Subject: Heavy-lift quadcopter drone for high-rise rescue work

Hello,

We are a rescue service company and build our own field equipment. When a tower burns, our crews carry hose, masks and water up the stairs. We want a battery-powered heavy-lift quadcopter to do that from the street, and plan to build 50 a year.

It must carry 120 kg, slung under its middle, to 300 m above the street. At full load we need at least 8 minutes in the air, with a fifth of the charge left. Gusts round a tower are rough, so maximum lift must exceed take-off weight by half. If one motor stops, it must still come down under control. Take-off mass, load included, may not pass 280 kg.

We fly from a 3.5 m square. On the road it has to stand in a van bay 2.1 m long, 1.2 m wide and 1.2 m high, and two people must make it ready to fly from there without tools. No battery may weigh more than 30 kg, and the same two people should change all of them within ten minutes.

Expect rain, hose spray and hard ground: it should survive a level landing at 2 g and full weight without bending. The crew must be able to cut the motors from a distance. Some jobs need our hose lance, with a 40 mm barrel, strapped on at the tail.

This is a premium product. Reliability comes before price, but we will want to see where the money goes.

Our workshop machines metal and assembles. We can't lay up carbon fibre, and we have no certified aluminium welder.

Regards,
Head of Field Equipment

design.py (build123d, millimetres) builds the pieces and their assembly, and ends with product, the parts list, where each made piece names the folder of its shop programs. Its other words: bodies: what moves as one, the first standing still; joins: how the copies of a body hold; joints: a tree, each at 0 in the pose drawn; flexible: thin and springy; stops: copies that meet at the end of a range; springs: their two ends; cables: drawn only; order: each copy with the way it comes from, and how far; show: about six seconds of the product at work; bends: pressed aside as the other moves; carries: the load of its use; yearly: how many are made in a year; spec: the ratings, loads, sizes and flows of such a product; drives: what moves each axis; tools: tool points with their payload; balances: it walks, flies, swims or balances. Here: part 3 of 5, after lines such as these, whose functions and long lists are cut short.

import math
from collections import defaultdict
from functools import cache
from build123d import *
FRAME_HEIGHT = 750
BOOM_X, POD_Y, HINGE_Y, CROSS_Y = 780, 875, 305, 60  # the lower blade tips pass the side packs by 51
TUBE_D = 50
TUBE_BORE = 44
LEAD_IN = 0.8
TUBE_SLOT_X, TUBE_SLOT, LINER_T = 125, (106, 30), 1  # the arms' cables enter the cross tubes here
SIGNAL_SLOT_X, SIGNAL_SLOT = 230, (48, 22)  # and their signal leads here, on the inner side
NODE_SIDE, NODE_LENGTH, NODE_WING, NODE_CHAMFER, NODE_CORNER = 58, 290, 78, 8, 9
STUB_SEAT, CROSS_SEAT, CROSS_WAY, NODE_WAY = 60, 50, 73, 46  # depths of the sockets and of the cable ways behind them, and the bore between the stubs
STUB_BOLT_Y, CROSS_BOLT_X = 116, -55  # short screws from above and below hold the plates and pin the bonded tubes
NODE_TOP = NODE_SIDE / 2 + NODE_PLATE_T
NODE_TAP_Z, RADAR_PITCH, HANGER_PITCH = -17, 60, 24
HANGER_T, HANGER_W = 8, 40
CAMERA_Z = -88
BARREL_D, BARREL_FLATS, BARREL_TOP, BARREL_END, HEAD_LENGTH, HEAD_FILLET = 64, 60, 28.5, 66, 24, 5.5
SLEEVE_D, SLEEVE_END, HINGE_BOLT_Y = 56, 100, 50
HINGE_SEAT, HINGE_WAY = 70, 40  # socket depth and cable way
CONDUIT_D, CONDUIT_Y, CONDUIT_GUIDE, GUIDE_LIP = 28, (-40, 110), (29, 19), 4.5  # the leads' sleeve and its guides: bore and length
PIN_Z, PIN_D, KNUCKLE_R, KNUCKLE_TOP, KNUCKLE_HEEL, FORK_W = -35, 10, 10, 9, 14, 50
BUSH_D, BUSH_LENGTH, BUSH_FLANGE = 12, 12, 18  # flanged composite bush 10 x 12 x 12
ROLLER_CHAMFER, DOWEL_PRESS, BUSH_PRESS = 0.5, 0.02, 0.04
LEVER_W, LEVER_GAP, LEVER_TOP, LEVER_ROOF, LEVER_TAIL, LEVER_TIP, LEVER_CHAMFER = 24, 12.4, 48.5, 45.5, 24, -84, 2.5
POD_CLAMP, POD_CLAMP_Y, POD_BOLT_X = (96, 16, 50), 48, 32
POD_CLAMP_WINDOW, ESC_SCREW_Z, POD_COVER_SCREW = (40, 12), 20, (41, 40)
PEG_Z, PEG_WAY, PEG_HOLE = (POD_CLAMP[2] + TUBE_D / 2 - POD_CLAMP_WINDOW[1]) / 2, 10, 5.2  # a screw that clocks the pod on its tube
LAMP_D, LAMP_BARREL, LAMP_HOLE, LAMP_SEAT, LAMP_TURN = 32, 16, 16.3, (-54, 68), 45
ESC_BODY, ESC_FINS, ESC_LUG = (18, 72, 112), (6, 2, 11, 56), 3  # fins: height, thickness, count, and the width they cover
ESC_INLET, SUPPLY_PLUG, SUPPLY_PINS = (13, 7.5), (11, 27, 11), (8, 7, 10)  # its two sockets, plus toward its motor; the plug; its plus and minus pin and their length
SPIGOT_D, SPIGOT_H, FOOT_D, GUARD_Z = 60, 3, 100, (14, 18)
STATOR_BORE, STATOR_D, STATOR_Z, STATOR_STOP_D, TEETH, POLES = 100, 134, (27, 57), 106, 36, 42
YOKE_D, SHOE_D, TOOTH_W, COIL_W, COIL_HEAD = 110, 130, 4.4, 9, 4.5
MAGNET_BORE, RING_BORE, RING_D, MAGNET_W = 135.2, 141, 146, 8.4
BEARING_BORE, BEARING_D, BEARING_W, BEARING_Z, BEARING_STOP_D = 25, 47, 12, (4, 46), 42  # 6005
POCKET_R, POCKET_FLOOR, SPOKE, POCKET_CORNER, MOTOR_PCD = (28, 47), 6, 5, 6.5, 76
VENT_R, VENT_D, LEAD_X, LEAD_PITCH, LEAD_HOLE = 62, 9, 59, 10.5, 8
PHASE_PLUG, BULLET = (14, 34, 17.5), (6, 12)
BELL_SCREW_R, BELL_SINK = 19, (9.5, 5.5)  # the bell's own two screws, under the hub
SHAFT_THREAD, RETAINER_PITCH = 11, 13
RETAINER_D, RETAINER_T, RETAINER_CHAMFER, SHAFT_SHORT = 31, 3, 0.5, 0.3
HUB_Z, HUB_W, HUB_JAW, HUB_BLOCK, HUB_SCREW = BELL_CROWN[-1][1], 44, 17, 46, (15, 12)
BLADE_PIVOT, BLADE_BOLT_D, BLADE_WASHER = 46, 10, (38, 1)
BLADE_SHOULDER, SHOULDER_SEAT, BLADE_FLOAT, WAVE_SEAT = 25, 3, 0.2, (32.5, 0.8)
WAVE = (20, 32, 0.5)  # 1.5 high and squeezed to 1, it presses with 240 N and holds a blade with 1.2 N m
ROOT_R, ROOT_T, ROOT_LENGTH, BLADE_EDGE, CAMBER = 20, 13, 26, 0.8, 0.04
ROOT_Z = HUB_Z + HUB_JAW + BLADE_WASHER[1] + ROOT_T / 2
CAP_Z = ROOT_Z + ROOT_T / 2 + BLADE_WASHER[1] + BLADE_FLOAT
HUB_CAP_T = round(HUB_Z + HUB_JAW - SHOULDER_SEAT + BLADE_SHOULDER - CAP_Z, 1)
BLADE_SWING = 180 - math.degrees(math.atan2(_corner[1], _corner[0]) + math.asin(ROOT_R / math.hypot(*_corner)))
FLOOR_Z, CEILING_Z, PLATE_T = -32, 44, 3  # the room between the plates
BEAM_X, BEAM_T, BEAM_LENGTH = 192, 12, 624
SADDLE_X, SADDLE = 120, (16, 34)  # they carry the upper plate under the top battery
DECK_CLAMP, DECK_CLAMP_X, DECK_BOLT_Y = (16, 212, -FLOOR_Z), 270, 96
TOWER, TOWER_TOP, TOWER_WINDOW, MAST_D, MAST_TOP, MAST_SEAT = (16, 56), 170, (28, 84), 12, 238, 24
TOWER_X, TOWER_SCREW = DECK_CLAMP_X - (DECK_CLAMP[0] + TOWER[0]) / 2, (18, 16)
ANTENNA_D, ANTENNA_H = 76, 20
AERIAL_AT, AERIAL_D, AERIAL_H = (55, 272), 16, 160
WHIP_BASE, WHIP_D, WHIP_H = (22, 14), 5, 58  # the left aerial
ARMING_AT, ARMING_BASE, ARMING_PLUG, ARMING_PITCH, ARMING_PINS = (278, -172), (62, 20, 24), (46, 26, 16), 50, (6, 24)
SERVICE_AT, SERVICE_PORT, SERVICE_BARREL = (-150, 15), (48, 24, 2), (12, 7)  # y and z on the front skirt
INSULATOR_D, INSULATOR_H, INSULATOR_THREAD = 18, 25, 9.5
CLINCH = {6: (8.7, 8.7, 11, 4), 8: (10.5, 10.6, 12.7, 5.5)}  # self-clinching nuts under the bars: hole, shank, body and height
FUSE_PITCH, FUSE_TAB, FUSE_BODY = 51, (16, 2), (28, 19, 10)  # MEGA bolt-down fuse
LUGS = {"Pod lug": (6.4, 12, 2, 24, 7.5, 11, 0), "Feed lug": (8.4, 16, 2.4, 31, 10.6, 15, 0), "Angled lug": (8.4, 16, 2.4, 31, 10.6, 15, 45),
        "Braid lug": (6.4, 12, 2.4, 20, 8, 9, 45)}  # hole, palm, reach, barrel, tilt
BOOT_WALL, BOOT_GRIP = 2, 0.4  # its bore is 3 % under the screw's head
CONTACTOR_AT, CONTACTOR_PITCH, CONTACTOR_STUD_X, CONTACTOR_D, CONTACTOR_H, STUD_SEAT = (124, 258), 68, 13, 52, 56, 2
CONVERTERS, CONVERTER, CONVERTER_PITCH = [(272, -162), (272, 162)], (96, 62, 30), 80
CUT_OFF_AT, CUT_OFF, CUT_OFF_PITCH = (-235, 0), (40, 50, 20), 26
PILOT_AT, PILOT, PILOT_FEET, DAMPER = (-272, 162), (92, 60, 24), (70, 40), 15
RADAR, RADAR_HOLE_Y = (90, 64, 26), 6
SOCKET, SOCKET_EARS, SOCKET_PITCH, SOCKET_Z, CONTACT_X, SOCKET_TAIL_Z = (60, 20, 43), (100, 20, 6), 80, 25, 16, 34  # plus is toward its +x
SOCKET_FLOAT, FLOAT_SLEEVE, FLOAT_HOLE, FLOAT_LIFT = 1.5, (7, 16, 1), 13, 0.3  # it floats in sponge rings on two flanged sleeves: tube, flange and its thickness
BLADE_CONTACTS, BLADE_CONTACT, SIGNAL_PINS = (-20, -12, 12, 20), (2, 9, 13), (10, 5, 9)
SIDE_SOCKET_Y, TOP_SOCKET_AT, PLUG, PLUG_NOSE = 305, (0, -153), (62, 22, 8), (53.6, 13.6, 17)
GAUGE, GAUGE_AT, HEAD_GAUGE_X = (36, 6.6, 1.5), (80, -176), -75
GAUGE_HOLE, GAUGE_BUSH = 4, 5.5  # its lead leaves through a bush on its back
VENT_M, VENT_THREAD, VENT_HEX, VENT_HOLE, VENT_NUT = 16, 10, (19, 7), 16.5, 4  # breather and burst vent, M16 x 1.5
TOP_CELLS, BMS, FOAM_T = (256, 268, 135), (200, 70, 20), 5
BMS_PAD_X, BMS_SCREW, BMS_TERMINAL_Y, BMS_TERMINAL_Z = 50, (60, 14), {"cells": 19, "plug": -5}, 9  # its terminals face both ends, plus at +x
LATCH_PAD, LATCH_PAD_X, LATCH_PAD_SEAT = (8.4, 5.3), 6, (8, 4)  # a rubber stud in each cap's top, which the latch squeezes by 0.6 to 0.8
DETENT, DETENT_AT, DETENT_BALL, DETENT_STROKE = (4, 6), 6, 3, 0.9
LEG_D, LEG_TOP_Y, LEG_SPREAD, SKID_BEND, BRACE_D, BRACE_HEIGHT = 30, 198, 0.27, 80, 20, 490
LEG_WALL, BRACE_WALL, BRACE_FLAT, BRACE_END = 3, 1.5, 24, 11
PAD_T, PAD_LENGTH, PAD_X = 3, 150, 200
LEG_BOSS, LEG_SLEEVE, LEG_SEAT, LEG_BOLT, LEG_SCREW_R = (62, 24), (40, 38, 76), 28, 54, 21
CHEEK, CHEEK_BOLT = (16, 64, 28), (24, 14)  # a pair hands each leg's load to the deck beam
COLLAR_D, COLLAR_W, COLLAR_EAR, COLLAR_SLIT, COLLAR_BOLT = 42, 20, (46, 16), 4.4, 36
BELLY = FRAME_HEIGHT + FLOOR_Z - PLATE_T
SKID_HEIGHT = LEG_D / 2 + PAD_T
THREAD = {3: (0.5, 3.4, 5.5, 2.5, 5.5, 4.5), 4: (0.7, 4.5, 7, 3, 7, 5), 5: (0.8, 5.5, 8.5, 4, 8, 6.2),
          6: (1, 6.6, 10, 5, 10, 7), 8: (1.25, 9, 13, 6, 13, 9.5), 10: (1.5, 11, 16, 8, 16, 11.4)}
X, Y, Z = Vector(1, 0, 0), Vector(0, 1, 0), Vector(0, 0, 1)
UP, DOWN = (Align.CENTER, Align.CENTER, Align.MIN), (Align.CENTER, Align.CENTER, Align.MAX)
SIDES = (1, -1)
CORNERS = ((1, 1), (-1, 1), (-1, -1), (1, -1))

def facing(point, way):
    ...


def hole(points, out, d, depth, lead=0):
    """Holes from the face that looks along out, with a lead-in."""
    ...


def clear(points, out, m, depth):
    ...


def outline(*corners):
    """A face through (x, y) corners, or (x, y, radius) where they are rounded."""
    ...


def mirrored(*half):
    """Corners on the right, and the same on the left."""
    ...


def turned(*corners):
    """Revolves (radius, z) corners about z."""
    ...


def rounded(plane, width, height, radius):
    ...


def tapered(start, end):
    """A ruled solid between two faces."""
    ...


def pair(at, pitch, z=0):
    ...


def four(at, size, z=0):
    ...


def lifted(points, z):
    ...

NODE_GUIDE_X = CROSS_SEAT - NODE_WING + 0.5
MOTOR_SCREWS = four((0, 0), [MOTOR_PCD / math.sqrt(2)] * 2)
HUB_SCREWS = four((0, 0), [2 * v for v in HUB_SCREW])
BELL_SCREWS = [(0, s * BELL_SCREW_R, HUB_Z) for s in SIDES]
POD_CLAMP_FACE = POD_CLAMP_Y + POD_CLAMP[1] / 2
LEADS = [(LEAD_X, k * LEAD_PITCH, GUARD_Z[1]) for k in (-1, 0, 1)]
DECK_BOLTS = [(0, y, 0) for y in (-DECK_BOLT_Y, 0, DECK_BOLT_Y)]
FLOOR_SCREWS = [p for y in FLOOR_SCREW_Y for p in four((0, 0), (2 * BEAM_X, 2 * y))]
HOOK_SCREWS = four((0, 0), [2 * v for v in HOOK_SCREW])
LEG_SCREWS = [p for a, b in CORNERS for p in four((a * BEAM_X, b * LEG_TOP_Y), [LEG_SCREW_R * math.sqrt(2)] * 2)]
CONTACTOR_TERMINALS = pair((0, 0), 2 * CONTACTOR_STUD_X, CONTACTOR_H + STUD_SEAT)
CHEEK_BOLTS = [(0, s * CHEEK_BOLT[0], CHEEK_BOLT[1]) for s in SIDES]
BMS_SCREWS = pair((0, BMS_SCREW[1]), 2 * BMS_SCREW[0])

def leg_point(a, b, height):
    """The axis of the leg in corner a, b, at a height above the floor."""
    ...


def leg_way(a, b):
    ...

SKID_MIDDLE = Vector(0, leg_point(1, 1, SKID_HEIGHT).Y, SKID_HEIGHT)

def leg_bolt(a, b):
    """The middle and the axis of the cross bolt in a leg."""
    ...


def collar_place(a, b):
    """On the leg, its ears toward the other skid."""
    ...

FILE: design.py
def pad_section():
    with BuildSketch() as section:
        Circle(LEG_D / 2 + PAD_T)
        Circle(LEG_D / 2, mode=Mode.SUBTRACT)
        with Locations((0, -2)):
            Rectangle(2 * LEG_D, LEG_D, align=(Align.CENTER, Align.MIN), mode=Mode.SUBTRACT)
    return section.sketch


@cache
def make_skid_pad():
    with BuildPart() as pad:
        extrude(Plane.YZ * pad_section(), PAD_LENGTH / 2, both=True, dir=X)
    return pad.part


# ---------------------------------------------------------------- bought parts

def hexagon(plane, flats, amount, mode=Mode.ADD):
    extrude(plane * outline(*[tuple(Vector(flats / math.sqrt(3), 0).rotate(Axis.Z, a))[:2] for a in range(0, 360, 60)]), amount, mode=mode)


def shank(m, length):
    c = 0.12 * m
    return [(0, -length), (m / 2 - c, -length), (m / 2, c - length), (m / 2, 0)]


@cache
def cap_screw(m, length):
    """ISO 4762"""
    head, key = THREAD[m][2] / 2, THREAD[m][3]
    with BuildPart() as screw:
        turned(*shank(m, length), (head, 0), (head, 0.9 * m), (head - 0.1 * m, m), (0, m))
        hexagon(Plane.XY.offset(m), key, -0.55 * m, Mode.SUBTRACT)
    return screw.part


@cache
def button_screw(m, length):
    """ISO 7380"""
    head, high, key = {3: (2.85, 1.65, 2), 4: (3.8, 2.2, 2.5), 5: (4.75, 2.75, 3), 6: (5.25, 3.3, 4), 8: (7, 4.4, 5)}[m]
    with BuildPart() as screw:
        turned(*shank(m, length), (head, 0), (head, 0.15 * high), (0.88 * head, 0.5 * high), (0.65 * key, high), (0, high))
        hexagon(Plane.XY.offset(high), key, -0.6 * high, Mode.SUBTRACT)
    return screw.part


@cache
def tapping_screw():
    with BuildPart() as screw:
        turned((0, -19), (0.4, -19), (2.1, -15.6), (2.1, 0), (4, 0), (4, 2), (2.6, 3.5), (0, 3.5))
        with Locations(*[Location((0, 0, 3.5), (0, 0, a)) for a in (0, 90)]):
            Box(4, 0.9, 2, align=DOWN, mode=Mode.SUBTRACT)
    return screw.part


# ISO 7379: shoulder, its length, thread, its length, neck, its length, head, its height, key
SHOULDER = {"Blade screw": (BLADE_BOLT_D, BLADE_SHOULDER, 8, 13, 6.25, 2.8, 16, 7, 5), "Hinge pin": (PIN_D, FORK_W, 8, 13, 6.25, 2.8, 16, 7, 5), "Latch screw": (6, 10, 5, 9.5, 3.9, 2.4, 10, 4.5, 3)}


@cache
def shoulder_screw(name):
    d, length, m, thread, neck, neck_length, head, high, key = SHOULDER[name]
    r, top = d / 2 - 0.02, length + high  # the shoulder is ground to f9
    with BuildPart() as screw:
        turned(*shank(m, thread)[:3], (m / 2, -neck_length), (neck / 2, -neck_length), (neck / 2, 0), (r - 0.2, 0), (r, 0.2), (r, length), (head / 2, length),
               (head / 2, top - 0.6), (head / 2 - 0.6, top), (0, top))
        hexagon(Plane.XY.offset(top), key, -0.6 * high, Mode.SUBTRACT)
    return screw.part


@cache
def lock_nut(m):
    """ISO 10511"""
    flats, high = THREAD[m][4:]
    with BuildPart() as nut:
        hexagon(Plane.XY, flats, 0.72 * high)
        Cylinder(0.47 * flats, high, align=UP)
        hole([(0, 0, 0)], -Z, m, high)
    return nut.part


@cache
def hex_part(m, flats, high):
    with BuildPart() as nut:
        hexagon(Plane.XY, flats, high)
        hole([(0, 0, 0)], -Z, m, high)
    return nut.part


@cache
def ring(bore, d, high, start=0):
    with BuildPart() as part:
        turned((bore / 2, start), (d / 2, start), (d / 2, start + high), (bore / 2, start + high))
    return part.part


@cache
def dowel(d):
    """ISO 2338"""
    r, c = d / 2, 0.1 * d
    with BuildPart() as pin:
        turned((0, 0), (r - c, 0), (r, c), (r, LEVER_W - c), (r - c, LEVER_W), (0, LEVER_W))
    return pin.part


@cache
def make_hinge_bush():
    wall, r = (BUSH_D - PIN_D) / 2, (BUSH_D + BUSH_PRESS) / 2
    with BuildPart() as bush:
        turned((PIN_D / 2, wall - BUSH_LENGTH), (r, wall - BUSH_LENGTH), (r, 0), (BUSH_FLANGE / 2, 0), (BUSH_FLANGE / 2, wall), (PIN_D / 2, wall))
    return bush.part


@cache
def clinch_nut(m):
    _, shank_d, d, high = CLINCH[m]
    with BuildPart() as nut:
        turned((m / 2, -0.9), (shank_d / 2, -0.9), (shank_d / 2, 0), (d / 2, 0), (d / 2, high), (m / 2, high))
    return nut.part


@cache
def make_blade_wave_washer():
    """Three waves; it is drawn 0.2 higher than its room."""
    bore, d, t = WAVE
    rise = (WAVE_SEAT[1] + BLADE_FLOAT + 0.2 - t) / 2
    with BuildPart() as washer:
        sections = [Rot(0, 0, a) * Pos(0, 0, rise * (1 - math.cos(math.radians(3 * a)))) * (Plane.XZ * outline((bore / 2, 0), (d / 2, 0), (d / 2, t), (bore / 2, t))) for a in range(0, 121, 15)]
        wave = loft(sections, mode=Mode.PRIVATE)
        with PolarLocations(0, 3):
            add(wave)
    return washer.part


@cache
def make_detent_body():
    r, ball = DETENT[0] / 2, DETENT_BALL / 2
    with BuildPart() as body:
        turned((0, -DETENT[1]), (r - 0.3, -DETENT[1]), (r, 0.3 - DETENT[1]), (r, 0), (ball - 0.05, 0), (ball - 0.05, -0.2), (ball + 0.05, -0.2), (ball + 0.05, -4.5), (0, -4.5))
    return body.part


@cache
def make_detent_ball():
    with BuildPart() as ball:
        with Locations((0, 0, DETENT_STROKE - DETENT_BALL / 2)):
            Sphere(DETENT_BALL / 2)
    return ball.part


def lug_mouth(name):
    """Where the cable leaves a lug that lies on z = 0 and points along +x."""
    _, palm, t, reach, barrel, _, tilt = LUGS[name]
    root = Vector(palm / 2 + bool(tilt) * 2, 0, 0)  # a bent one keeps clear of the screw's head
    return Plane(root + Vector(reach - palm / 2, 0, barrel / 2).rotate(Axis.Y, -tilt), x_dir=Y, z_dir=X.rotate(Axis.Y, -tilt))


@cache
def cable_lug(name):
    """DIN 46235"""
    bore, palm, t, _, barrel, crimp, _ = LUGS[name]
    neck = lug_mouth(name).offset(-crimp)
    with BuildPart() as lug:
        with BuildSketch():
            Circle(palm / 2)
            Rectangle(palm / 2, palm, align=(Align.MIN, Align.CENTER))
            Circle(bore / 2, mode=Mode.SUBTRACT)
        extrude(amount=t)
        loft([rounded(Plane.YZ.offset(palm / 2).shift_origin((palm / 2, 0, t / 2)), palm, t, 0.2 * t), rounded(neck, barrel, barrel, 0.45 * barrel)])
        extrude(rounded(neck, barrel, barrel, 0.45 * barrel), crimp)
    return lug.part


@cache
def make_terminal_boot():
    """Pushed over a feed lug and its screw's head; it is open below."""
    (_, palm, t, reach, *_), head = LUGS["Feed lug"], THREAD[8][2]
    r, top = palm / 2 + 0.2, t + 9
    with BuildPart() as boot:
        with BuildSketch(Plane.XY.offset(-STUD_SEAT)):
            Circle(r + BOOT_WALL)
            Rectangle(reach, 2 * (r + BOOT_WALL), align=(Align.MIN, Align.CENTER))
        extrude(amount=STUD_SEAT + top + BOOT_WALL)
        with BuildSketch(Plane.XY.offset(-STUD_SEAT)):
            Circle(r)
            Rectangle(reach, 2 * r, align=(Align.MIN, Align.CENTER))
        extrude(amount=STUD_SEAT + t + 0.2, mode=Mode.SUBTRACT)
        with Locations((palm / 2, 0, 0)):
            Box(reach, 2 * r, top, align=(Align.MIN, Align.CENTER, Align.MIN), mode=Mode.SUBTRACT)
        Cylinder((head - BOOT_GRIP) / 2, t + 8, align=UP, mode=Mode.SUBTRACT)
    return boot.part


@cache
def make_pod_fuse():
    with BuildPart() as fuse:
        with BuildSketch():
            SlotCenterToCenter(FUSE_PITCH, FUSE_TAB[0])
        extrude(amount=FUSE_TAB[1])
        with Locations((0, 0, FUSE_TAB[1] / 2)):
            Box(*FUSE_BODY)
        clear(pair((0, 0), FUSE_PITCH), -Z, 6, FUSE_TAB[1])
    return fuse.part


CROSS_END = BOOM_X - NODE_WING + CROSS_SEAT
STUB_Y = (NODE_LENGTH / 2 - STUB_SEAT, HINGE_Y - SLEEVE_END + HINGE_SEAT)
ARM_Y = (HINGE_Y + SLEEVE_END - HINGE_SEAT, POD_Y + POD_CLAMP_FACE)


def carbon_tube(plane, start, end):
    revolve(plane * outline((TUBE_BORE / 2, start), (TUBE_D / 2, start), (TUBE_D / 2, end), (TUBE_BORE / 2, end)), Axis(plane.origin, plane.y_dir))


@cache
def make_cross_tube():
    with BuildPart() as tube:
        carbon_tube(Plane.YX, -CROSS_END, CROSS_END)
        hole(pair((0, 0), 2 * (BOOM_X + CROSS_BOLT_X), TUBE_D / 2), Z, PEG_HOLE, TUBE_D)
        for x, size, way in ((TUBE_SLOT_X, TUBE_SLOT, -1), (SIGNAL_SLOT_X, SIGNAL_SLOT, 1)):
            with BuildSketch(Plane.XZ):
                with GridLocations(2 * x, 0, 2, 1):
                    SlotOverall(*size)
            extrude(amount=way * TUBE_D, mode=Mode.SUBTRACT)
    return tube.part


@cache
def slot_liner(size):
    """A strip round the edge of a cross tube's slot."""
    with BuildPart() as liner:
        with BuildSketch(Plane.XZ):
            SlotOverall(*size)
            SlotOverall(*(v - 2 * LINER_T for v in size), mode=Mode.SUBTRACT)
        extrude(amount=-TUBE_D)
        Cylinder(TUBE_D / 2 + 1, 2 * TUBE_SLOT[0], rotation=(0, 90, 0), mode=Mode.INTERSECT)
        Cylinder(TUBE_BORE / 2 - 0.5, 2 * TUBE_SLOT[0], rotation=(0, 90, 0), mode=Mode.SUBTRACT)
    return liner.part


@cache
def make_stub_tube():
    with BuildPart() as tube:
        carbon_tube(Plane.XY, *STUB_Y)
        hole([(0, STUB_BOLT_Y, TUBE_D / 2)], Z, PEG_HOLE, TUBE_D)
        hole([(TUBE_D / 2, HINGE_Y - HINGE_BOLT_Y, 0)], X, PEG_HOLE, TUBE_D)
    return tube.part


@cache
def make_arm_tube():
    with BuildPart() as tube:
        carbon_tube(Plane.XY, *ARM_Y)
        hole([(TUBE_D / 2, HINGE_Y + HINGE_BOLT_Y, 0)], X, PEG_HOLE, TUBE_D)
        hole([(0, POD_Y - POD_CLAMP_Y, TUBE_D / 2)], Z, PEG_HOLE, TUBE_D / 2)
    return tube.part


@cache
def make_stator_core():
    with BuildPart() as core:
        with BuildSketch(Plane.XY.offset(STATOR_Z[0])):
            Circle(YOKE_D / 2)
            root, shoe, tip, w = YOKE_D / 2 - 1, SHOE_D / 2, STATOR_D / 2 - 0.2, TOOTH_W / 2
            with PolarLocations(0, TEETH):
                Polygon((root, -w), (shoe, -w), (tip, -COIL_W / 2), (tip, COIL_W / 2), (shoe, w), (root, w), align=None)
            Circle(STATOR_BORE / 2, mode=Mode.SUBTRACT)
        extrude(amount=STATOR_Z[1] - STATOR_Z[0])
    return core.part


@cache
def make_stator_winding():
    middle, stack = sum(STATOR_Z) / 2, STATOR_Z[1] - STATOR_Z[0]
    with BuildPart() as coil:
        with BuildSketch(Plane.YZ.offset(YOKE_D / 2)):
            with Locations((0, middle)):
                w, h = COIL_W / 2, stack / 2 + COIL_HEAD
                Polygon(*mirrored((w - 2.5, -h), (w, 3 - h), (w, h - 3), (w - 2.5, h)), align=None)
                Rectangle(TOOTH_W, stack, mode=Mode.SUBTRACT)
        extrude(amount=(SHOE_D - YOKE_D) / 2 - 0.2)
    with BuildPart() as winding:
        add(ring(2 * LEAD_X - 6, 2 * LEAD_X + 6, 2.5, STATOR_Z[0] - COIL_HEAD - 2))  # the links between the coils
        with PolarLocations(0, TEETH):
            add(coil.part)
    return winding.part


@cache
def make_magnet_ring():
    with BuildPart() as rotor:
        with BuildSketch(Plane.XY.offset(STATOR_Z[0])):
            Circle(RING_D / 2)
            Circle(RING_BORE / 2, mode=Mode.SUBTRACT)
            with PolarLocations(MAGNET_BORE / 2, POLES):
                Rectangle((RING_BORE - MAGNET_BORE) / 2 + 1, MAGNET_W, align=(Align.MIN, Align.CENTER))
        extrude(amount=STATOR_Z[1] - STATOR_Z[0])
    return rotor.part


@cache
def make_speed_controller():
    """A potted board in a finned case; x = 0 is its back, the motor plugs into its top."""
    t, length, h = ESC_BODY
    high, thick, count, spread = ESC_FINS
    with BuildPart() as unit:
        extrude(rounded(Plane.YZ, length, h, 12), t)
        Box(ESC_LUG, 2 * POD_CLAMP_FACE - 4, 2 * ESC_SCREW_Z + 12, align=(Align.MIN, Align.CENTER, Align.CENTER))
        for k in range(count):
            fin = outline((t, 3 - h / 2), (t + high, 16 - h / 2), (t + high, h / 2 - 16), (t, h / 2 - 3))
            extrude(Plane.XZ.offset((spread - thick) * (k / (count - 1) - 0.5)) * fin, thick / 2, both=True)
        clear([(ESC_LUG, a * POD_CLAMP_Y, b * ESC_SCREW_Z) for a, b in CORNERS], X, 4, ESC_LUG)
        hole([(x - POD_CLAMP[0] / 2, y, h / 2) for x, y, _ in LEADS], Z, BULLET[0] + 0.05, BULLET[1] + 1, LEAD_IN)
        for s, d in zip(SIDES, SUPPLY_PINS):
            hole([(ESC_INLET[0], length / 2, s * ESC_INLET[1])], Y, d, SUPPLY_PINS[2] + 1, 0.5)
    return unit.part


@cache
def make_supply_plug():
    """On a speed controller's two leads; the thicker pin, toward +y, is plus. The contacts click out of its shell, to pass the cable guides."""
    with BuildPart() as plug:
        case(SUPPLY_PLUG)
        for s, d in zip(SIDES, SUPPLY_PINS):
            with Locations((0, s * ESC_INLET[1])):
                Cylinder(d / 2, SUPPLY_PINS[2], align=DOWN)
    return plug.part


@cache
def make_phase_plug():
    """Hangs under the motor's guard at z = 0, and mates with the speed controller as the motor is set on its plate."""
    with BuildPart() as plug:
        extrude(rounded(Plane.XY, *PHASE_PLUG[:2], 3), -PHASE_PLUG[2])
        with Locations(*[(0, y, -PHASE_PLUG[2]) for _, y, _ in LEADS]):
            Cylinder(BULLET[0] / 2, BULLET[1], align=DOWN)
    return plug.part


@cache
def make_pod_lamp():
    r = LAMP_D / 2
    with BuildPart() as lamp:
        turned((0, -7), (LAMP_BARREL / 2, -7), (LAMP_BARREL / 2, 0), (r, 0), (r, 13, 10), (0, 13))
    return lamp.part


def case(size, radius=4):
    extrude(rounded(Plane.XY, *size[:2], radius), size[2])


@cache
def make_radar():
    with BuildPart() as radar:
        case(RADAR, 10)
        chamfer(radar.edges().group_by(Axis.Z)[-1], 4)
        clear(pair((0, RADAR_HOLE_Y), RADAR_PITCH), -Z, 4, RADAR[2])
        hole(pair((0, RADAR_HOLE_Y), RADAR_PITCH, RADAR[2]), Z, 8.5, 8)
    return radar.part


@cache
def make_camera():
    with BuildPart() as camera:
        case((46, 44, 44), 12)
        turned((0, 44), (17, 44), (17, 60), (14, 62), (12, 60), (0, 61))
        hole(pair((0, 0), HANGER_PITCH), -Z, 4, 10)
    return camera.part


@cache
def make_satellite_antenna():
    r = ANTENNA_D / 2
    with BuildPart() as antenna:
        turned((0, 0), (MAST_D / 2 + 0.05, 0), (MAST_D / 2 + 0.05, -12), (10, -12), (10, 0), (r - 4, 2), (r, 8), (r - 3, ANTENNA_H, 8), (0, ANTENNA_H))
    return antenna.part


@cache
def make_aerial():
    r = AERIAL_D / 2
    with BuildPart() as aerial:
        turned(*shank(8, 13), (r + 3, 0), (r + 3, 16), (r + 1, 22), (r, AERIAL_H, 4), (0, AERIAL_H))
    return aerial.part


@cache
def make_whip_aerial():
    (d, h), r = WHIP_BASE, WHIP_D / 2
    with BuildPart() as aerial:
        turned(*shank(8, 13), (d / 2, 0), (d / 2, h - 5, 3), (r + 2, h), (r, h + 6), (r, WHIP_H, 2), (0, WHIP_H))
    return aerial.part


ARMING_FACE = (0, -ARMING_BASE[1] / 2, ARMING_BASE[2] / 2)


@cache
def make_arming_socket():
    with BuildPart() as socket:
        case(ARMING_BASE, 3)
        hole(pair((0, 0), ARMING_PITCH), -Z, 4, 10)
        hole(pair(ARMING_FACE, ARMING_PINS[1], ARMING_FACE[2]), -Y, ARMING_PINS[0], 10)
    return socket.part


@cache
def make_arming_plug():
    """Its face is at y = 0, and its pins point toward +y."""
    w, length, h = ARMING_PLUG
    with BuildPart() as plug:
        extrude(rounded(Plane.XZ, w, h, 5), length)
        chamfer(plug.edges().group_by(Axis.Y)[0], 2)
        with Locations(*[facing(p, Y) for p in pair((0, 0), ARMING_PINS[1])]):
            Cylinder(ARMING_PINS[0] / 2, 9, align=UP)
    return plug.part


def plug_section(play):
    """The plug's nose, with two corners cut off as a key."""
    w, d = (v / 2 + play for v in PLUG_NOSE[:2])
    return outline(*mirrored((w, -d), (w, d - 3), (w - 3, d)))


@cache
def make_deck_socket():
    """Four power blades, and the short pins for data and interlock, which part first, stand sunk in a shroud."""
    floor = SOCKET[2] - PLUG_NOSE[2] - 1
    with BuildPart() as socket:
        case(SOCKET)
        case(SOCKET_EARS, 8)
        hole(pair((0, 0), SOCKET_PITCH), -Z, FLOAT_HOLE, SOCKET_EARS[2])
        extrude(Pos(0, 0, floor) * plug_section(0.2), SOCKET[2], mode=Mode.SUBTRACT)
        add(tapered(*[Pos(0, 0, SOCKET[2] - z) * plug_section(play) for z, play in ((2, 0.2), (0, 1.8))]), mode=Mode.SUBTRACT)
        with Locations(*[(x, 0, floor) for x in BLADE_CONTACTS]):
            Box(*BLADE_CONTACT, align=UP)
        with Locations((0, 0, floor)):
            Box(*SIGNAL_PINS, align=UP)
    return socket.part


@cache
def make_float_sleeve():
    """The screw clamps it, and not the socket's ear, which slides under its flange."""
    (d, flange, t), h, bore = FLOAT_SLEEVE, SOCKET_EARS[2] + FLOAT_LIFT, 5.3
    with BuildPart() as sleeve:
        turned((bore / 2, 0), (d / 2, 0), (d / 2, h), (flange / 2, h), (flange / 2, h + t), (bore / 2, h + t))
    return sleeve.part


@cache
def make_battery_vent():
    """A membrane under its cap breathes through six ports, and bursts if a cell gasses. z = 0 is its sealing face."""
    (flats, h), bore = VENT_HEX, VENT_M - 3
    with BuildPart() as vent:
        hexagon(Plane.XY, flats, h)
        Cylinder(VENT_M / 2, VENT_THREAD, align=DOWN)
        hole([(0, 0, -VENT_THREAD)], -Z, bore, VENT_THREAD + 0.5)
        with Locations((0, 0, h / 2 + 0.5)), PolarLocations(flats / 2, 6, 30):
            Box(4, 7, 3.5, mode=Mode.SUBTRACT)
    return vent.part


@cache
def make_latch_pad():
    r, h = LATCH_PAD[0] / 2, LATCH_PAD[1]
    with BuildPart() as pad:
        turned((0, 0), (r - 0.5, 0), (r, 0.5), (r, LATCH_PAD_SEAT[1]), (r - 1.5, h), (0, h))
    return pad.part


@cache
def make_pack_plug():
    """The battery's live contacts are sunk in its nose, which hangs below z = 0."""
    with BuildPart() as plug:
        case(PLUG, 2)
        extrude(plug_section(0), -PLUG_NOSE[2])
        chamfer(plug.edges().group_by(Axis.Z)[0], LEAD_IN)
        with Locations(*[(x, 0, -PLUG_NOSE[2]) for x in BLADE_CONTACTS]):
            Box(BLADE_CONTACT[0] + 0.1, BLADE_CONTACT[1] + 0.6, BLADE_CONTACT[2], align=UP, mode=Mode.SUBTRACT)
        with Locations((0, 0, -PLUG_NOSE[2])):
            Box(SIGNAL_PINS[0] + 0.6, SIGNAL_PINS[1] + 0.6, SIGNAL_PINS[2], align=UP, mode=Mode.SUBTRACT)
    return plug.part


@cache
def make_charge_gauge():
    with BuildPart() as gauge:
        with BuildSketch():
            SlotOverall(*GAUGE[:2])
        extrude(amount=GAUGE[2])
        Cylinder(GAUGE_HOLE / 2 - 0.1, GAUGE_BUSH, align=DOWN)
    return gauge.part


@cache
def make_service_port():
    with BuildPart() as port:
        case(SERVICE_PORT)
        Cylinder(SERVICE_BARREL[0] / 2, SERVICE_BARREL[1], align=DOWN)
    return port.part


@cache
def make_cut_off_receiver():
    with BuildPart() as unit:
        case(CUT_OFF)
        hole(pair((0, 0), CUT_OFF_PITCH), -Z, 4, 10)
    return unit.part


@cache
def grommet(hole_d, panel):
    """Pushed in from outside until its tapered lip snaps out behind the panel, whose outer face is z = 0."""
    r = hole_d / 2
    with BuildPart() as rubber:
        turned((r - 2, 2, 0.4), (r + 2, 2, 0.8), (r + 2, 0), (r, 0), (r, -panel), (r + 1, -panel), (r - 0.5, -panel - 3), (r - 2, -panel - 3, 0.4))
    return rubber.part


@cache
def cell_block(size):
    """24 pouch cells, stacked along x between two end plates and strapped."""
    plate, strap = 3, 20
    pitch = (size[0] - 2 * plate) / 24
    with BuildPart() as block:
        Box(size[0], size[1] - 4, size[2] - 4)
        with GridLocations(pitch, 0, 24, 1):
            Box(pitch - 1, *size[1:])
        with GridLocations(size[0] - plate, 0, 2, 1):
            Box(plate, *size[1:])
        with Locations(*[(0, 0, s * size[2] / 4) for s in SIDES]):
            Box(*size[:2], strap)
    return block.part


def bms_terminals(s):
    """At the end toward s in x."""
    return {name: Vector(s * BMS[0] / 2, y, BMS_TERMINAL_Z) for name, y in BMS_TERMINAL_Y.items()}


def braid_lug(s, name):
    """On the management board: the cells' lug points toward +y, the plug's toward -y."""
    return Location(Plane(bms_terminals(s)[name], x_dir=Y if name == "cells" else -Y, z_dir=X * s))


@cache
def make_management_board():
    with BuildPart() as unit:
        case((*BMS[:2], 3), 3)
        with Locations((0, 0, 3)):
            Box(BMS[0] - 16, BMS[1] - 6, BMS[2] - 3, align=UP)  # transistors under their heat spreader
        for s in SIDES:
            with Locations(*[facing(p, X * s) for p in bms_terminals(s).values()]):
                Box(14, 14, 9, align=DOWN)
            hole(bms_terminals(s).values(), X * s, 6, 12)
        hole(lifted(BMS_SCREWS, BMS[2]), Z, 4, 10)
    return unit.part


@cache
def make_contactor():
    with BuildPart() as unit:
        case((CONTACTOR_PITCH + 14, 40, 10), 10)
        Cylinder(CONTACTOR_D / 2, CONTACTOR_H, align=UP)
        with Locations(*lifted(CONTACTOR_TERMINALS, CONTACTOR_H)):
            Cylinder(7, STUD_SEAT, align=UP)
        hole(CONTACTOR_TERMINALS, Z, 8, 15)
        hole(pair((0, 0), CONTACTOR_PITCH), -Z, 5, 10)
    return unit.part


@cache
def finned_unit(size):
    with BuildPart() as unit:
        case(size)
        with Locations((0, 0, size[2])):
            with GridLocations(0, 8, 1, 6):
                Box(size[0], 4, 6, align=DOWN, mode=Mode.SUBTRACT)
        hole(pair((0, 0), CONVERTER_PITCH), -Z, 4, 10)
    return unit.part


@cache
def make_flight_controller():
    with BuildPart() as unit:
        case((*PILOT[:2], 14))
        case((40, 40, PILOT[2]), 5)
        hole(four((0, 0), PILOT_FEET), -Z, 4, 12)
    return unit.part


@cache
def insulator(h):
    r, deep = INSULATOR_D / 2, INSULATOR_THREAD
    with BuildPart() as post:
        turned((0, deep), (3, deep), (3, 0), (r, 0), (r, h), (3, h), (3, h - deep), (0, h - deep))
    return post.part


HOOK, JAW_PIVOT, JAW_SWING = (110, 48, 84), (-32, 0, -100), 110  # open, the jaw's inner flank falls at 48 degrees and sheds the sling


@cache
def make_hook_body():
    with BuildPart() as body:
        extrude(rounded(Plane.XY, *HOOK[:2], 6), -HOOK[2])
        for x in (JAW_PIVOT[0], -JAW_PIVOT[0]):
            extrude(Plane.XZ * outline((x - 14, -HOOK[2]), (x - 14, JAW_PIVOT[2] - 14, 12), (x + 14, JAW_PIVOT[2] - 14, 12), (x + 14, -HOOK[2])), 16, both=True)
        with Locations((0, 0, -HOOK[2])):
            Box(HOOK[0], 14.4, 40, align=DOWN, mode=Mode.SUBTRACT)
        with Locations(JAW_PIVOT):
            Cylinder(5, 16, rotation=(90, 0, 0))
        hole(HOOK_SCREWS, Z, 8, 16)
        with Locations(facing((HOOK[0] / 2, 0, -60), X)):  # the knob for release by hand
            Cylinder(10, 12, align=UP)
    return body.part


@cache
def make_hook_jaw():
    x, _, z = JAW_PIVOT
    with BuildPart() as jaw:
        side = outline((x - 11, z + 11, 10), (x - 11, z - 14, 8), (-12, z - 44, 14), (12, z - 44, 14), (8 - x, z - 14, 6), (8 - x, z + 6, 4), (-6 - x, z + 6, 4), (8, z - 28, 10), (-8, z - 28, 10), (x + 11, z + 11, 6))
        extrude(Plane.XZ * side, 7, both=True)
        hole([(x, 7, z)], Y, 10.1, 14)
    return jaw.part


WRAPPED_BUSH_BORE = 10  # shaft diameter
WRAPPED_BUSH_OD = 12  # housing bore
WRAPPED_BUSH_L = 12  # length
WRAPPED_BUSH_WALL = 1.0  # wall thickness
WRAPPED_BUSH_CH = 0.6  # length of the 20 degree lead-in outside


@cache
def make_wrapped_bush_bush():
    lead = WRAPPED_BUSH_CH * math.tan(math.radians(20))
    with BuildPart() as bush:
        Cylinder(WRAPPED_BUSH_OD / 2, WRAPPED_BUSH_L, align=(Align.CENTER, Align.CENTER, Align.MIN))
        chamfer(bush.edges().filter_by(GeomType.CIRCLE), WRAPPED_BUSH_CH, lead, reference=bush.faces().filter_by(GeomType.CYLINDER)[0])
        Cylinder(WRAPPED_BUSH_BORE / 2, 3 * WRAPPED_BUSH_L, mode=Mode.SUBTRACT)
        chamfer(bush.edges().filter_by(GeomType.CIRCLE).filter_by(lambda e: abs(e.radius - WRAPPED_BUSH_BORE / 2) < 0.01), 0.2 * WRAPPED_BUSH_WALL)
        with Locations((0, -WRAPPED_BUSH_OD / 2, 0)):
            Box(0.1 + 0.008 * WRAPPED_BUSH_OD, WRAPPED_BUSH_OD, 3 * WRAPPED_BUSH_L, mode=Mode.SUBTRACT)  # the joint
    return bush.part


RUBBER_BUFFER_D = 15  # diameter
RUBBER_BUFFER_H = 15  # height over the plates, without studs
RUBBER_BUFFER_THREAD = 4  # thread, major diameter
RUBBER_BUFFER_PLATE = 1.5  # thickness of the plates
RUBBER_BUFFER_WALL = 1.2  # of the hollow body: four carry the flight controller at 15 Hz, half the rotors' 30 Hz
RUBBER_BUFFER_LOW_STUD = [10]  # stud below the lower plate, none in kind C
RUBBER_BUFFER_LOW_NUT = []  # depth of the tapped hole in the lower plate, none in kinds A and B
RUBBER_BUFFER_TOP_STUD = []  # stud above the upper plate, none in kinds B and C

RUBBER_BUFFER_TOP_NUT = [4]  # depth of the tapped hole in the upper plate, none in kind A


def rubber_buffer_helper(studs, nuts):
    low = (Align.CENTER, Align.CENTER, Align.MIN)
    with BuildPart() as plate:
        Cylinder(RUBBER_BUFFER_D / 2 - 0.3, RUBBER_BUFFER_PLATE, align=low)
        for length in studs:
            with Locations((0, 0, -length)):
                Cylinder(RUBBER_BUFFER_THREAD / 2, length + 0.1, align=low)
            chamfer(plate.faces().sort_by(Axis.Z)[0].edges(), 0.12 * RUBBER_BUFFER_THREAD)
        for depth in nuts:  # a closed bush, riveted in the plate and standing in the rubber's hollow
            Cylinder(0.78 * RUBBER_BUFFER_THREAD, depth + 1, align=low)
            Cylinder(RUBBER_BUFFER_THREAD / 2, depth, align=low, mode=Mode.SUBTRACT)
    return plate.part


@cache
def make_rubber_buffer_lower_plate():
    return rubber_buffer_helper(RUBBER_BUFFER_LOW_STUD, RUBBER_BUFFER_LOW_NUT)


@cache
def make_rubber_buffer_rubber_body():
    with BuildPart() as rubber:
        r, low, top, wall = RUBBER_BUFFER_D / 2, RUBBER_BUFFER_PLATE, RUBBER_BUFFER_H - RUBBER_BUFFER_PLATE, RUBBER_BUFFER_WALL
        skin = [(r - 2.5, low), (r - 2.5, low + 2), (r, RUBBER_BUFFER_H / 2), (r - 2.5, top - 2), (r - 2.5, top)]
        turned(*skin, *[(x - wall, z) for x, z in reversed(skin)])
    return rubber.part


@cache
def make_rubber_buffer_upper_plate():
    with BuildPart() as plate:
        with Locations(Location((0, 0, RUBBER_BUFFER_H), (180, 0, 0))):
            add(rubber_buffer_helper(RUBBER_BUFFER_TOP_STUD, RUBBER_BUFFER_TOP_NUT))
    return plate.part


HEXAGON_STANDOFF_M = 3  # thread, major diameter
HEXAGON_STANDOFF_L = 10  # length
HEXAGON_STANDOFF_AF = 5.5  # width across flats
HEXAGON_STANDOFF_DEPTH = 5.0  # thread depth from each end; half of L where it runs right through


@cache
def make_hexagon_standoff_standoff():
    up = (Align.CENTER, Align.CENTER, Align.MIN)
    with BuildPart() as standoff:
        Cylinder(0.59 * HEXAGON_STANDOFF_AF, HEXAGON_STANDOFF_L, align=up)
        chamfer(standoff.edges().filter_by(GeomType.CIRCLE), 0.08 * HEXAGON_STANDOFF_AF)  # turned ends, which cut the hexagon's corners
        with BuildSketch():
            RegularPolygon(HEXAGON_STANDOFF_AF / 2, 6, major_radius=False, rotation=30)
        extrude(amount=HEXAGON_STANDOFF_L, mode=Mode.INTERSECT)
        with Locations((0, 0, 0), (0, 0, HEXAGON_STANDOFF_L - HEXAGON_STANDOFF_DEPTH)):
            Cylinder(HEXAGON_STANDOFF_M / 2, HEXAGON_STANDOFF_DEPTH, align=up, mode=Mode.SUBTRACT)  # threads, at their major diameter
    return standoff.part


EMERGENCY_STOP_D = 16  # threaded body in the hole
EMERGENCY_STOP_COLLAR = 20  # collar diameter
EMERGENCY_STOP_COLLAR_H = 5  # collar height
EMERGENCY_STOP_HEAD = 30  # mushroom head diameter
EMERGENCY_STOP_HEAD_H = 14  # head height
EMERGENCY_STOP_RISE = 27  # head's top above the panel, without a key
EMERGENCY_STOP_TRAVEL = 4  # travel to the latch
EMERGENCY_STOP_KEY_D = 0  # lock barrel in the head, 0 for twist release
EMERGENCY_STOP_PANEL = 2  # panel thickness that it is drawn for
EMERGENCY_STOP_MAX_PANEL = 3.5  # thickest panel
EMERGENCY_STOP_NUT = 20  # fixing ring diameter
EMERGENCY_STOP_NUT_H = 4  # fixing ring height
EMERGENCY_STOP_DEEP = 28  # depth behind the panel's front, without solder tabs
EMERGENCY_STOP_BLOCK_W = 8.8  # width of one contact block
EMERGENCY_STOP_BLOCK_L = 17.8  # length of the contact blocks
EMERGENCY_STOP_BLOCKS = 2  # contact blocks side by side
EMERGENCY_STOP_SCREW = 0  # head of a terminal screw, turned from behind (0: solder tabs)
EMERGENCY_STOP_TERM_W = 2.8  # solder tab's width (0: screw terminals)
EMERGENCY_STOP_TERM_T = 0.5  # solder tab's thickness
EMERGENCY_STOP_TERM_L = 6  # solder tab's length


@cache
def make_emergency_stop_body():
    with BuildPart() as body:
        Cylinder(EMERGENCY_STOP_COLLAR / 2, EMERGENCY_STOP_COLLAR_H, align=(Align.CENTER, Align.CENTER, Align.MIN))
        fillet(body.edges().group_by(Axis.Z)[-1], 1.2)
        Cylinder(EMERGENCY_STOP_D / 2, EMERGENCY_STOP_MAX_PANEL + EMERGENCY_STOP_NUT_H + 2, rotation=(180, 0, 0), align=(Align.CENTER, Align.CENTER, Align.MIN))
        with Locations((0, 0, EMERGENCY_STOP_COLLAR_H)):
            Cylinder(0.41 * EMERGENCY_STOP_D + 0.15, 2 * EMERGENCY_STOP_TRAVEL + 2, mode=Mode.SUBTRACT)  # the head's stem slides here
    return body.part


@cache
def make_emergency_stop_head():
    with BuildPart() as head:
        with Locations((0, 0, EMERGENCY_STOP_RISE - EMERGENCY_STOP_HEAD_H / 2)):
            Cylinder(EMERGENCY_STOP_HEAD / 2, EMERGENCY_STOP_HEAD_H)
        fillet(head.edges().group_by(Axis.Z)[-1], 0.5 * EMERGENCY_STOP_HEAD_H)
        fillet(head.edges().group_by(Axis.Z)[0], 1.5)
        with Locations((0, 0, EMERGENCY_STOP_COLLAR_H - 0.8)):
            Cylinder(0.41 * EMERGENCY_STOP_D, EMERGENCY_STOP_RISE - EMERGENCY_STOP_COLLAR_H - 2, align=(Align.CENTER, Align.CENTER, Align.MIN))
        if EMERGENCY_STOP_KEY_D:
            with Locations((0, 0, EMERGENCY_STOP_RISE - 1)):
                Cylinder(EMERGENCY_STOP_KEY_D / 2, 5, align=(Align.CENTER, Align.CENTER, Align.MIN))
            with Locations((0, 0, EMERGENCY_STOP_RISE + 4)):
                Box(2, 0.55 * EMERGENCY_STOP_KEY_D, 6, mode=Mode.SUBTRACT)  # keyway
        else:
            with BuildSketch(Plane.XY.offset(EMERGENCY_STOP_RISE)):  # arrows that show the way to turn
                for a in (0, 120, 240):
                    SlotArc(CenterArc((0, 0), 0.19 * EMERGENCY_STOP_HEAD, a, 60), 0.035 * EMERGENCY_STOP_HEAD)
                    with Locations(Location((0.19 * EMERGENCY_STOP_HEAD * math.cos(math.radians(a)), 0.19 * EMERGENCY_STOP_HEAD * math.sin(math.radians(a)), 0), (0, 0, a + 30))):
                        RegularPolygon(0.07 * EMERGENCY_STOP_HEAD, 3)
            extrude(amount=-0.7, mode=Mode.SUBTRACT)
    return head.part


@cache
def make_emergency_stop_nut():
    with BuildPart() as nut:
        with Locations((0, 0, -EMERGENCY_STOP_PANEL - EMERGENCY_STOP_NUT_H / 2)):
            Cylinder(EMERGENCY_STOP_NUT / 2, EMERGENCY_STOP_NUT_H)
            with PolarLocations(EMERGENCY_STOP_NUT / 2, 12):
                Cylinder(0.05 * EMERGENCY_STOP_NUT, EMERGENCY_STOP_NUT_H, mode=Mode.SUBTRACT)
            Cylinder(EMERGENCY_STOP_D / 2, EMERGENCY_STOP_NUT_H, mode=Mode.SUBTRACT)
    return nut.part


@cache
def make_emergency_stop_contacts():
    top = -EMERGENCY_STOP_MAX_PANEL - EMERGENCY_STOP_NUT_H - 2
    with BuildPart() as contacts:
        with Locations((0, 0, top - 3)):
            Box(EMERGENCY_STOP_COLLAR, EMERGENCY_STOP_COLLAR, 6)  # coupling on the body's end
        fillet(contacts.edges().filter_by(Axis.Z), 2)
        with Locations((0, 0, (top - 6 - EMERGENCY_STOP_DEEP) / 2)):
            with GridLocations(EMERGENCY_STOP_BLOCK_W, 0, EMERGENCY_STOP_BLOCKS, 1):
                Box(EMERGENCY_STOP_BLOCK_W - 0.3, EMERGENCY_STOP_BLOCK_L, EMERGENCY_STOP_DEEP + top - 6)
        if EMERGENCY_STOP_SCREW:
            with GridLocations(EMERGENCY_STOP_BLOCK_W, EMERGENCY_STOP_BLOCK_L, EMERGENCY_STOP_BLOCKS, 2):
                with Locations((0, 0, 8 - EMERGENCY_STOP_DEEP)):
                    Box(4.5, 12, 4.5, mode=Mode.SUBTRACT)  # the wire goes in at the block's end
            with GridLocations(EMERGENCY_STOP_BLOCK_W, EMERGENCY_STOP_BLOCK_L - 10, EMERGENCY_STOP_BLOCKS, 2):
                with Locations((0, 0, -EMERGENCY_STOP_DEEP)):
                    Cylinder(EMERGENCY_STOP_SCREW / 2 + 0.5, 6, mode=Mode.SUBTRACT)
                with Locations((0, 0, 2.2 - EMERGENCY_STOP_DEEP)):
                    Cylinder(EMERGENCY_STOP_SCREW / 2, 2.4)  # terminal screw, sunk
                with Locations((0, 0, 1 - EMERGENCY_STOP_DEEP)):
                    Box(EMERGENCY_STOP_SCREW, 1, 1.6, mode=Mode.SUBTRACT)
        else:
            with Locations((0, 0, -EMERGENCY_STOP_DEEP - EMERGENCY_STOP_TERM_L / 2)):
                with GridLocations(EMERGENCY_STOP_BLOCK_W, EMERGENCY_STOP_BLOCK_L - 1.6 * EMERGENCY_STOP_TERM_W, EMERGENCY_STOP_BLOCKS, 2):
                    Box(EMERGENCY_STOP_TERM_W, EMERGENCY_STOP_TERM_T, EMERGENCY_STOP_TERM_L)
    return contacts.part


# ---------------------------------------------------------------- where each copy stands, what holds it, and when it goes on

# name, side in x and y, the upper rotor's hand (1: anticlockwise from above), and where the upper and lower propeller stand
PODS = [("front left", -1, -1, -1, 147, 154), ("front right", -1, 1, 1, 31, 33), ("rear right", 1, 1, -1, 144, 143), ("rear left", 1, -1, 1, 32, 37)]
STOWED_BLADE = 81
FRAME = Pos(0, 0, FRAME_HEIGHT)
HALF_TURN, UPSIDE_DOWN = Rot(0, 0, 180), Rot(0, 180, 0)

places, bodies = defaultdict(list), defaultdict(list, frame=[])
joins, joints, stops, drives, springs, bends, cables, order = [], [], [], [], [], [], [], []
rotors, blades = {}, {}


def spot(frame, *point):
    return [round(v, 3) for v in (frame * Pos(*point)).position]


def toward(frame, way):
    return [round(v, 5) for v in (frame * Pos(Vector(way))).position - frame.position]


def copy_of(name, at, body="frame"):
    places[name].append(at)
    bodies[body].append(f"{name}-{len(places[name])}")
    return bodies[body][-1]


def step(steps, copies, frame=FRAME, way=None, travel=0):
    steps.append({"put": list(copies), **({"from": toward(frame, way), "travel": travel} if way else {})})


def fit(steps, name, frame, at=Pos(), way=None, travel=0, body="frame"):
    """One copy, brought in from the side way of frame."""
    copy = copy_of(name, frame * at, body)
    step(steps, [copy], frame, way, travel)
    return copy


def drive_in(steps, name, frame, points, out, travel, body="frame"):
    """Screws, nuts, pins and bushes, each along its own axis."""
    copies = [copy_of(name, frame * facing(p, out), body) for p in points]
    step(steps, copies, frame, out, travel)
    return copies


def bolt(steps, m, length, frame, points, out, grip, body="frame", travel=None):
    drive_in(steps, f"Screw M{m}x{length}", frame, points, out, travel or length + 10, body)
    drive_in(steps, f"Nut M{m}", frame, [Vector(p) - out * grip for p in points], -out, length - grip + 5, body)


def group(steps, name, inner, frame, way, travel):
    steps.append({"group": name, "steps": inner})
    step(steps, [f"@{name}"], frame, way, travel)


def join(how, first, *others):
    joins.extend([first, other, how] for other in others)


def hinge(name, on, frame, point, axis, **more):
    joints.append({"name": name, "type": "hinge", "on": on, "moves": name, "at": spot(frame, *point), "axis": toward(frame, axis), **more})


def pin_tubes(frame, points):
    """Screws through a node's top and bottom plate, which end in the walls of its tubes."""
    for s in SIDES:
        drive_in(order, "Button screw M5x8", frame, lifted(points, s * NODE_TOP), Z * s, 20)


def lay_deck():
    """Lower plate, beams, cross tubes and clamps; the nodes with their radars."""
    belly = FLOOR_Z - PLATE_T
    fit(order, "Lower plate", FRAME, Pos(0, 0, belly))
    beams = [fit(order, "Deck beam", FRAME, Pos(s * BEAM_X, 0, 0), Z, 90) for s in SIDES]
    drive_in(order, "Button screw M5x12", FRAME, lifted(FLOOR_SCREWS, belly), -Z, 20)
    rear = []
    clamps = [fit(order, "Deck clamp", FRAME, Pos(-DECK_CLAMP_X, 0, 0), Z, 90), fit(rear, "Deck clamp", FRAME, Pos(DECK_CLAMP_X, 0, 0))]
    fit(rear, "Mast tower", FRAME, Pos(TOWER_X, 0, 0), -X, 20)
    drive_in(rear, "Screw M5x30", FRAME, [(TOWER_X - TOWER[0] / 2, s * TOWER_SCREW[0], TOWER_SCREW[1]) for s in SIDES], -X, 40)
    group(order, "rear clamp", rear, FRAME, Z, 90)
    tubes = [fit(order, "Cross tube", FRAME, Pos(0, s * CROSS_Y, 0) * Rot(0, 0, 90 - 90 * s), X, 2 * CROSS_END) for s in SIDES]
    bolt(order, 6, 75, FRAME, [(s * DECK_CLAMP_X, y, DECK_CLAMP[2]) for s in SIDES for _, y, _ in DECK_BOLTS], Z, DECK_CLAMP[2] - belly)
    for tube in tubes:
        join("glue", tube, *beams)
        join("clamp", tube, *clamps)
    for tube, s in zip(tubes, SIDES):
        frame = FRAME * Rot(0, 0, 90 - 90 * s) * Pos(0, CROSS_Y, 0)
        join("glue", tube, *[fit(order, "Slot liner", frame, Pos(a * TUBE_SLOT_X, 0, 0), Y, 20) for a in SIDES])
        join("glue", tube, *[fit(order, "Signal liner", frame, Pos(a * SIGNAL_SLOT_X, 0, 0) * HALF_TURN, -Y, 20) for a in SIDES])
        join("glue", tube, *[fit(order, "Plate saddle", frame, Pos(a * SADDLE_X, 0, 0), Z, 30) for a in SIDES])
    for a, b in CORNERS:
        frame = FRAME * Pos(a * BEAM_X, b * LEG_TOP_Y, FLOOR_Z)
        step(order, [copy_of("Leg cheek", frame * turn * Pos(BEAM_T / 2, 0, 0)) for turn in (Pos(), HALF_TURN)], FRAME, Z, 90)
        bolt(order, 6, 55, frame, [(a * (BEAM_T / 2 + CHEEK[0]), y, z) for _, y, z in CHEEK_BOLTS], X * a, BEAM_T + 2 * CHEEK[0])
    nodes, h = {}, NODE_SIDE / 2
    for s in SIDES:
        frame, steps = FRAME * Rot(0, 0, 90 - 90 * s) * Pos(BOOM_X, 0, 0), []
        nodes[s] = fit(steps, "Node", frame)
        join("glue", nodes[s], *tubes, *drive_in(steps, "Cable guide", frame, [(NODE_GUIDE_X + CONDUIT_GUIDE[1], k * CROSS_Y, 0) for k in SIDES], -X, 80))
        join("glue", nodes[s], fit(steps, "Node top plate", frame, Pos(0, 0, h), Z, 20), fit(steps, "Node bottom plate", frame, Pos(0, 0, -NODE_TOP), -Z, 20))
        fit(steps, "Radar", frame, Location(Plane.YZ.offset(h).shift_origin((h, 0, NODE_TAP_Z - RADAR_HOLE_Y))), X, 20)
        drive_in(steps, "Screw M4x25", frame, [(h + RADAR[2] - 8, k * RADAR_PITCH / 2, NODE_TAP_Z) for k in SIDES], X, 40)
        fit(steps, "Hose fork" if s > 0 else "Camera hanger", frame, Location(Plane.YZ.offset(-h - HANGER_T)), -X, 60)
        if s < 0:
            fit(steps, "Camera", frame, Pos(0, 0, CAMERA_Z) * Location(Plane.YZ.offset(-h)), -Z, 60)
        drive_in(steps, "Screw M4x14", frame, [(-h - HANGER_T, k * HANGER_PITCH / 2, z) for k in SIDES for z in (NODE_TAP_Z, CAMERA_Z)[:1 + (s < 0)]], -X, 60)
        group(order, nodes[s].lower(), steps, frame, X, 70)
        pin_tubes(frame, [(CROSS_BOLT_X, k * CROSS_Y) for k in SIDES])
    return nodes


def lay_gear():
    collars = {}
    for b in SIDES:
        steps = []
        skid = fit(steps, "Skid frame", Rot(0, 0, 90 - 90 * b), Pos(SKID_MIDDLE))
        for a in SIDES:
            up = -leg_way(a, b)
            join("glue", skid, fit(steps, "Skid pad", Pos(), Pos(a * PAD_X, b * SKID_MIDDLE.Y, SKID_HEIGHT), -Z, 25))
            collars[a, b] = fit(steps, "Brace collar", Pos(), Location(collar_place(a, b)), up, 260)
            join("clamp", skid, collars[a, b])
            join("glue", skid, fit(steps, "Leg socket", Pos(), Location(Plane(leg_point(a, b, BELLY), x_dir=Z - up * up.Z, z_dir=up)), up, 60))
            at, way = leg_bolt(a, b)
            bolt(steps, 5, 45, Pos(), [at + way * LEG_SLEEVE[1] / 2], way, LEG_SLEEVE[1])
        group(order, skid.lower(), steps, FRAME, -Z, 40)
    drive_in(order, "Screw M5x40", FRAME, lifted(LEG_SCREWS, FLOOR_Z + CHEEK[2]), Z, 60)
    for a in SIDES:
        ears = [collar_place(a, b).from_local_coords((COLLAR_BOLT, 0, 0)) for b in SIDES]
        out = Vector(a, 0, LEG_SPREAD).normalized()
        face = COLLAR_EAR[1] / 2 + BRACE_WALL
        fit(order, "Skid brace", Pos(), Location(Plane((ears[0] + ears[1]) / 2 + out * face, x_dir=Y, z_dir=out)), out, 40)
        bolt(order, 6, 30, Pos(), [p + out * (face + BRACE_WALL) for p in ears], out, face + BRACE_WALL + COLLAR_EAR[1] / 2)


def lay_motor(steps, frame, arm, rotor, hand, angle):
    """A motor on its plate; frame stands on the plate, z away from the pod."""
    inner, turning = [], frame * Rot(0, 0, angle)
    carrier = fit(inner, "Stator carrier", frame, body=arm)
    races = []
    for z, way in zip(BEARING_Z, (-Z, Z)):
        rings = [copy_of(f"Bearing {side} ring", frame * Pos(0, 0, z), body) for side, body in (("outer", arm), ("inner", rotor))]
        step(inner, rings, frame, way, 30)
        join("glue", carrier, rings[0])
        races.append(rings[1])
        if way == -Z:
            fit(inner, "Bearing spacer", frame, Pos(0, 0, z + BEARING_W), Z, 50, rotor)
    join("press", fit(inner, "Motor shaft", turning, Pos(), Z, 70, rotor), *races)
    fit(inner, "Shaft retainer", turning, Pos(0, 0, BEARING_Z[0] - RETAINER_T), -Z, 20, rotor)
    drive_in(inner, "Screw M5x12", turning, pair((0, 0), RETAINER_PITCH, BEARING_Z[0] - RETAINER_T), -Z, 30, rotor)
    stator = [copy_of(name, frame, arm) for name in ("Stator core", "Stator winding")]
    step(inner, stator, frame, Z, 90)
    join("glue", carrier, stator[0], fit(inner, "Phase plug", frame, Pos(LEAD_X, 0, GUARD_Z[0]), -Z, 40, arm))
    group(steps, f"{rotor} stator", inner, frame, Z, 30)
    drive_in(steps, "Screw M6x16", frame, lifted(MOTOR_SCREWS, POCKET_FLOOR), Z, 95, arm)
    inner = []
    bell = fit(inner, "Motor bell", turning, body=rotor)
    magnets = fit(inner, "Magnet ring", turning, Pos(), -Z, 50, rotor)
    join("glue", bell, magnets)
    group(steps, f"{rotor} bell", inner, frame, Z, 90)
    drive_in(steps, "Screw M5x10", turning, lifted(BELL_SCREWS, HUB_Z - BELL_SINK[1]), Z, 45, rotor)
    joints.append({"name": rotor, "type": "hinge", "on": arm, "moves": rotor, "at": spot(frame, 0, 0, sum(STATOR_Z) / 2), "axis": [0, 0, 1]})
    drives.append({"joint": rotor, "by": [stator[0], magnets], "rated": 30, "peak": 55, "speed": 14400})
    rotors[rotor] = (turning, hand)


def lay_propellers():
    """Each is built and balanced on the bench, and goes on with four screws; the bell stays on its own two."""
    for rotor, (turning, hand) in rotors.items():
        upright, steps = Pos() if toward(turning, Z)[2] > 0 else Rot(180, 0, 0), []
        hub = fit(steps, "Propeller hub", turning, Pos(0, 0, HUB_Z), body=rotor)
        for k in (1, 2):
            name, pivot, inner = f"{rotor} blade {k}", turning * Rot(0, 0, 180 * (k - 1)) * Pos(BLADE_PIVOT, 0, ROOT_Z), []
            blade = fit(inner, "Blade ccw" if hand > 0 else "Blade cw", pivot * upright, body=name)
            join("glue", blade, fit(inner, "Blade bush", pivot, Pos(0, 0, -WRAPPED_BUSH_L / 2), Z, 20, name))
            washers = [fit(inner, "Blade washer", pivot, Pos(0, 0, s * (ROOT_T + BLADE_WASHER[1]) / 2), Z * s, 10, rotor) for s in SIDES]
            fit(inner, "Blade wave washer", pivot, Pos(0, 0, ROOT_T / 2 + BLADE_WASHER[1]), Z, 10, rotor)
            group(steps, name, inner, pivot, Z, 40)
            hinge(name, rotor, pivot * upright, (0, 0, 0), Z, range=[-round(BLADE_SWING, 1), round(BLADE_SWING, 1)], holds_by=[washers[0], blade])
            stops.extend({"joint": name, "at": s * round(BLADE_SWING, 1), "between": [blade, hub]} for s in SIDES)
            blades[name] = Vector(toward(pivot, X))
        fit(steps, "Hub cap", turning, Pos(0, 0, CAP_Z), Z, 20, rotor)
        drive_in(steps, "Blade screw", turning, pair((0, 0), 2 * BLADE_PIVOT, HUB_Z + HUB_JAW - SHOULDER_SEAT), Z, 45, rotor)
        group(order, f"{rotor} propeller", steps, turning, Z, 45)
        drive_in(order, "Screw M6x55", turning, lifted(HUB_SCREWS, CAP_Z + HUB_CAP_T), Z, 60, rotor)


def dress_half(steps, half, joint, way, body):
    """A hinge half's two screws into its tube, and its cable guide."""
    for s in SIDES:
        drive_in(steps, "Button screw M5x8", joint, [(s * BARREL_FLATS / 2, way * HINGE_BOLT_Y, 0)], X * s, 15, body)
    join("glue", half, fit(steps, "Cable guide", joint, facing((0, way * 0.5, 0), Y * way), Y * -way, 40, body))
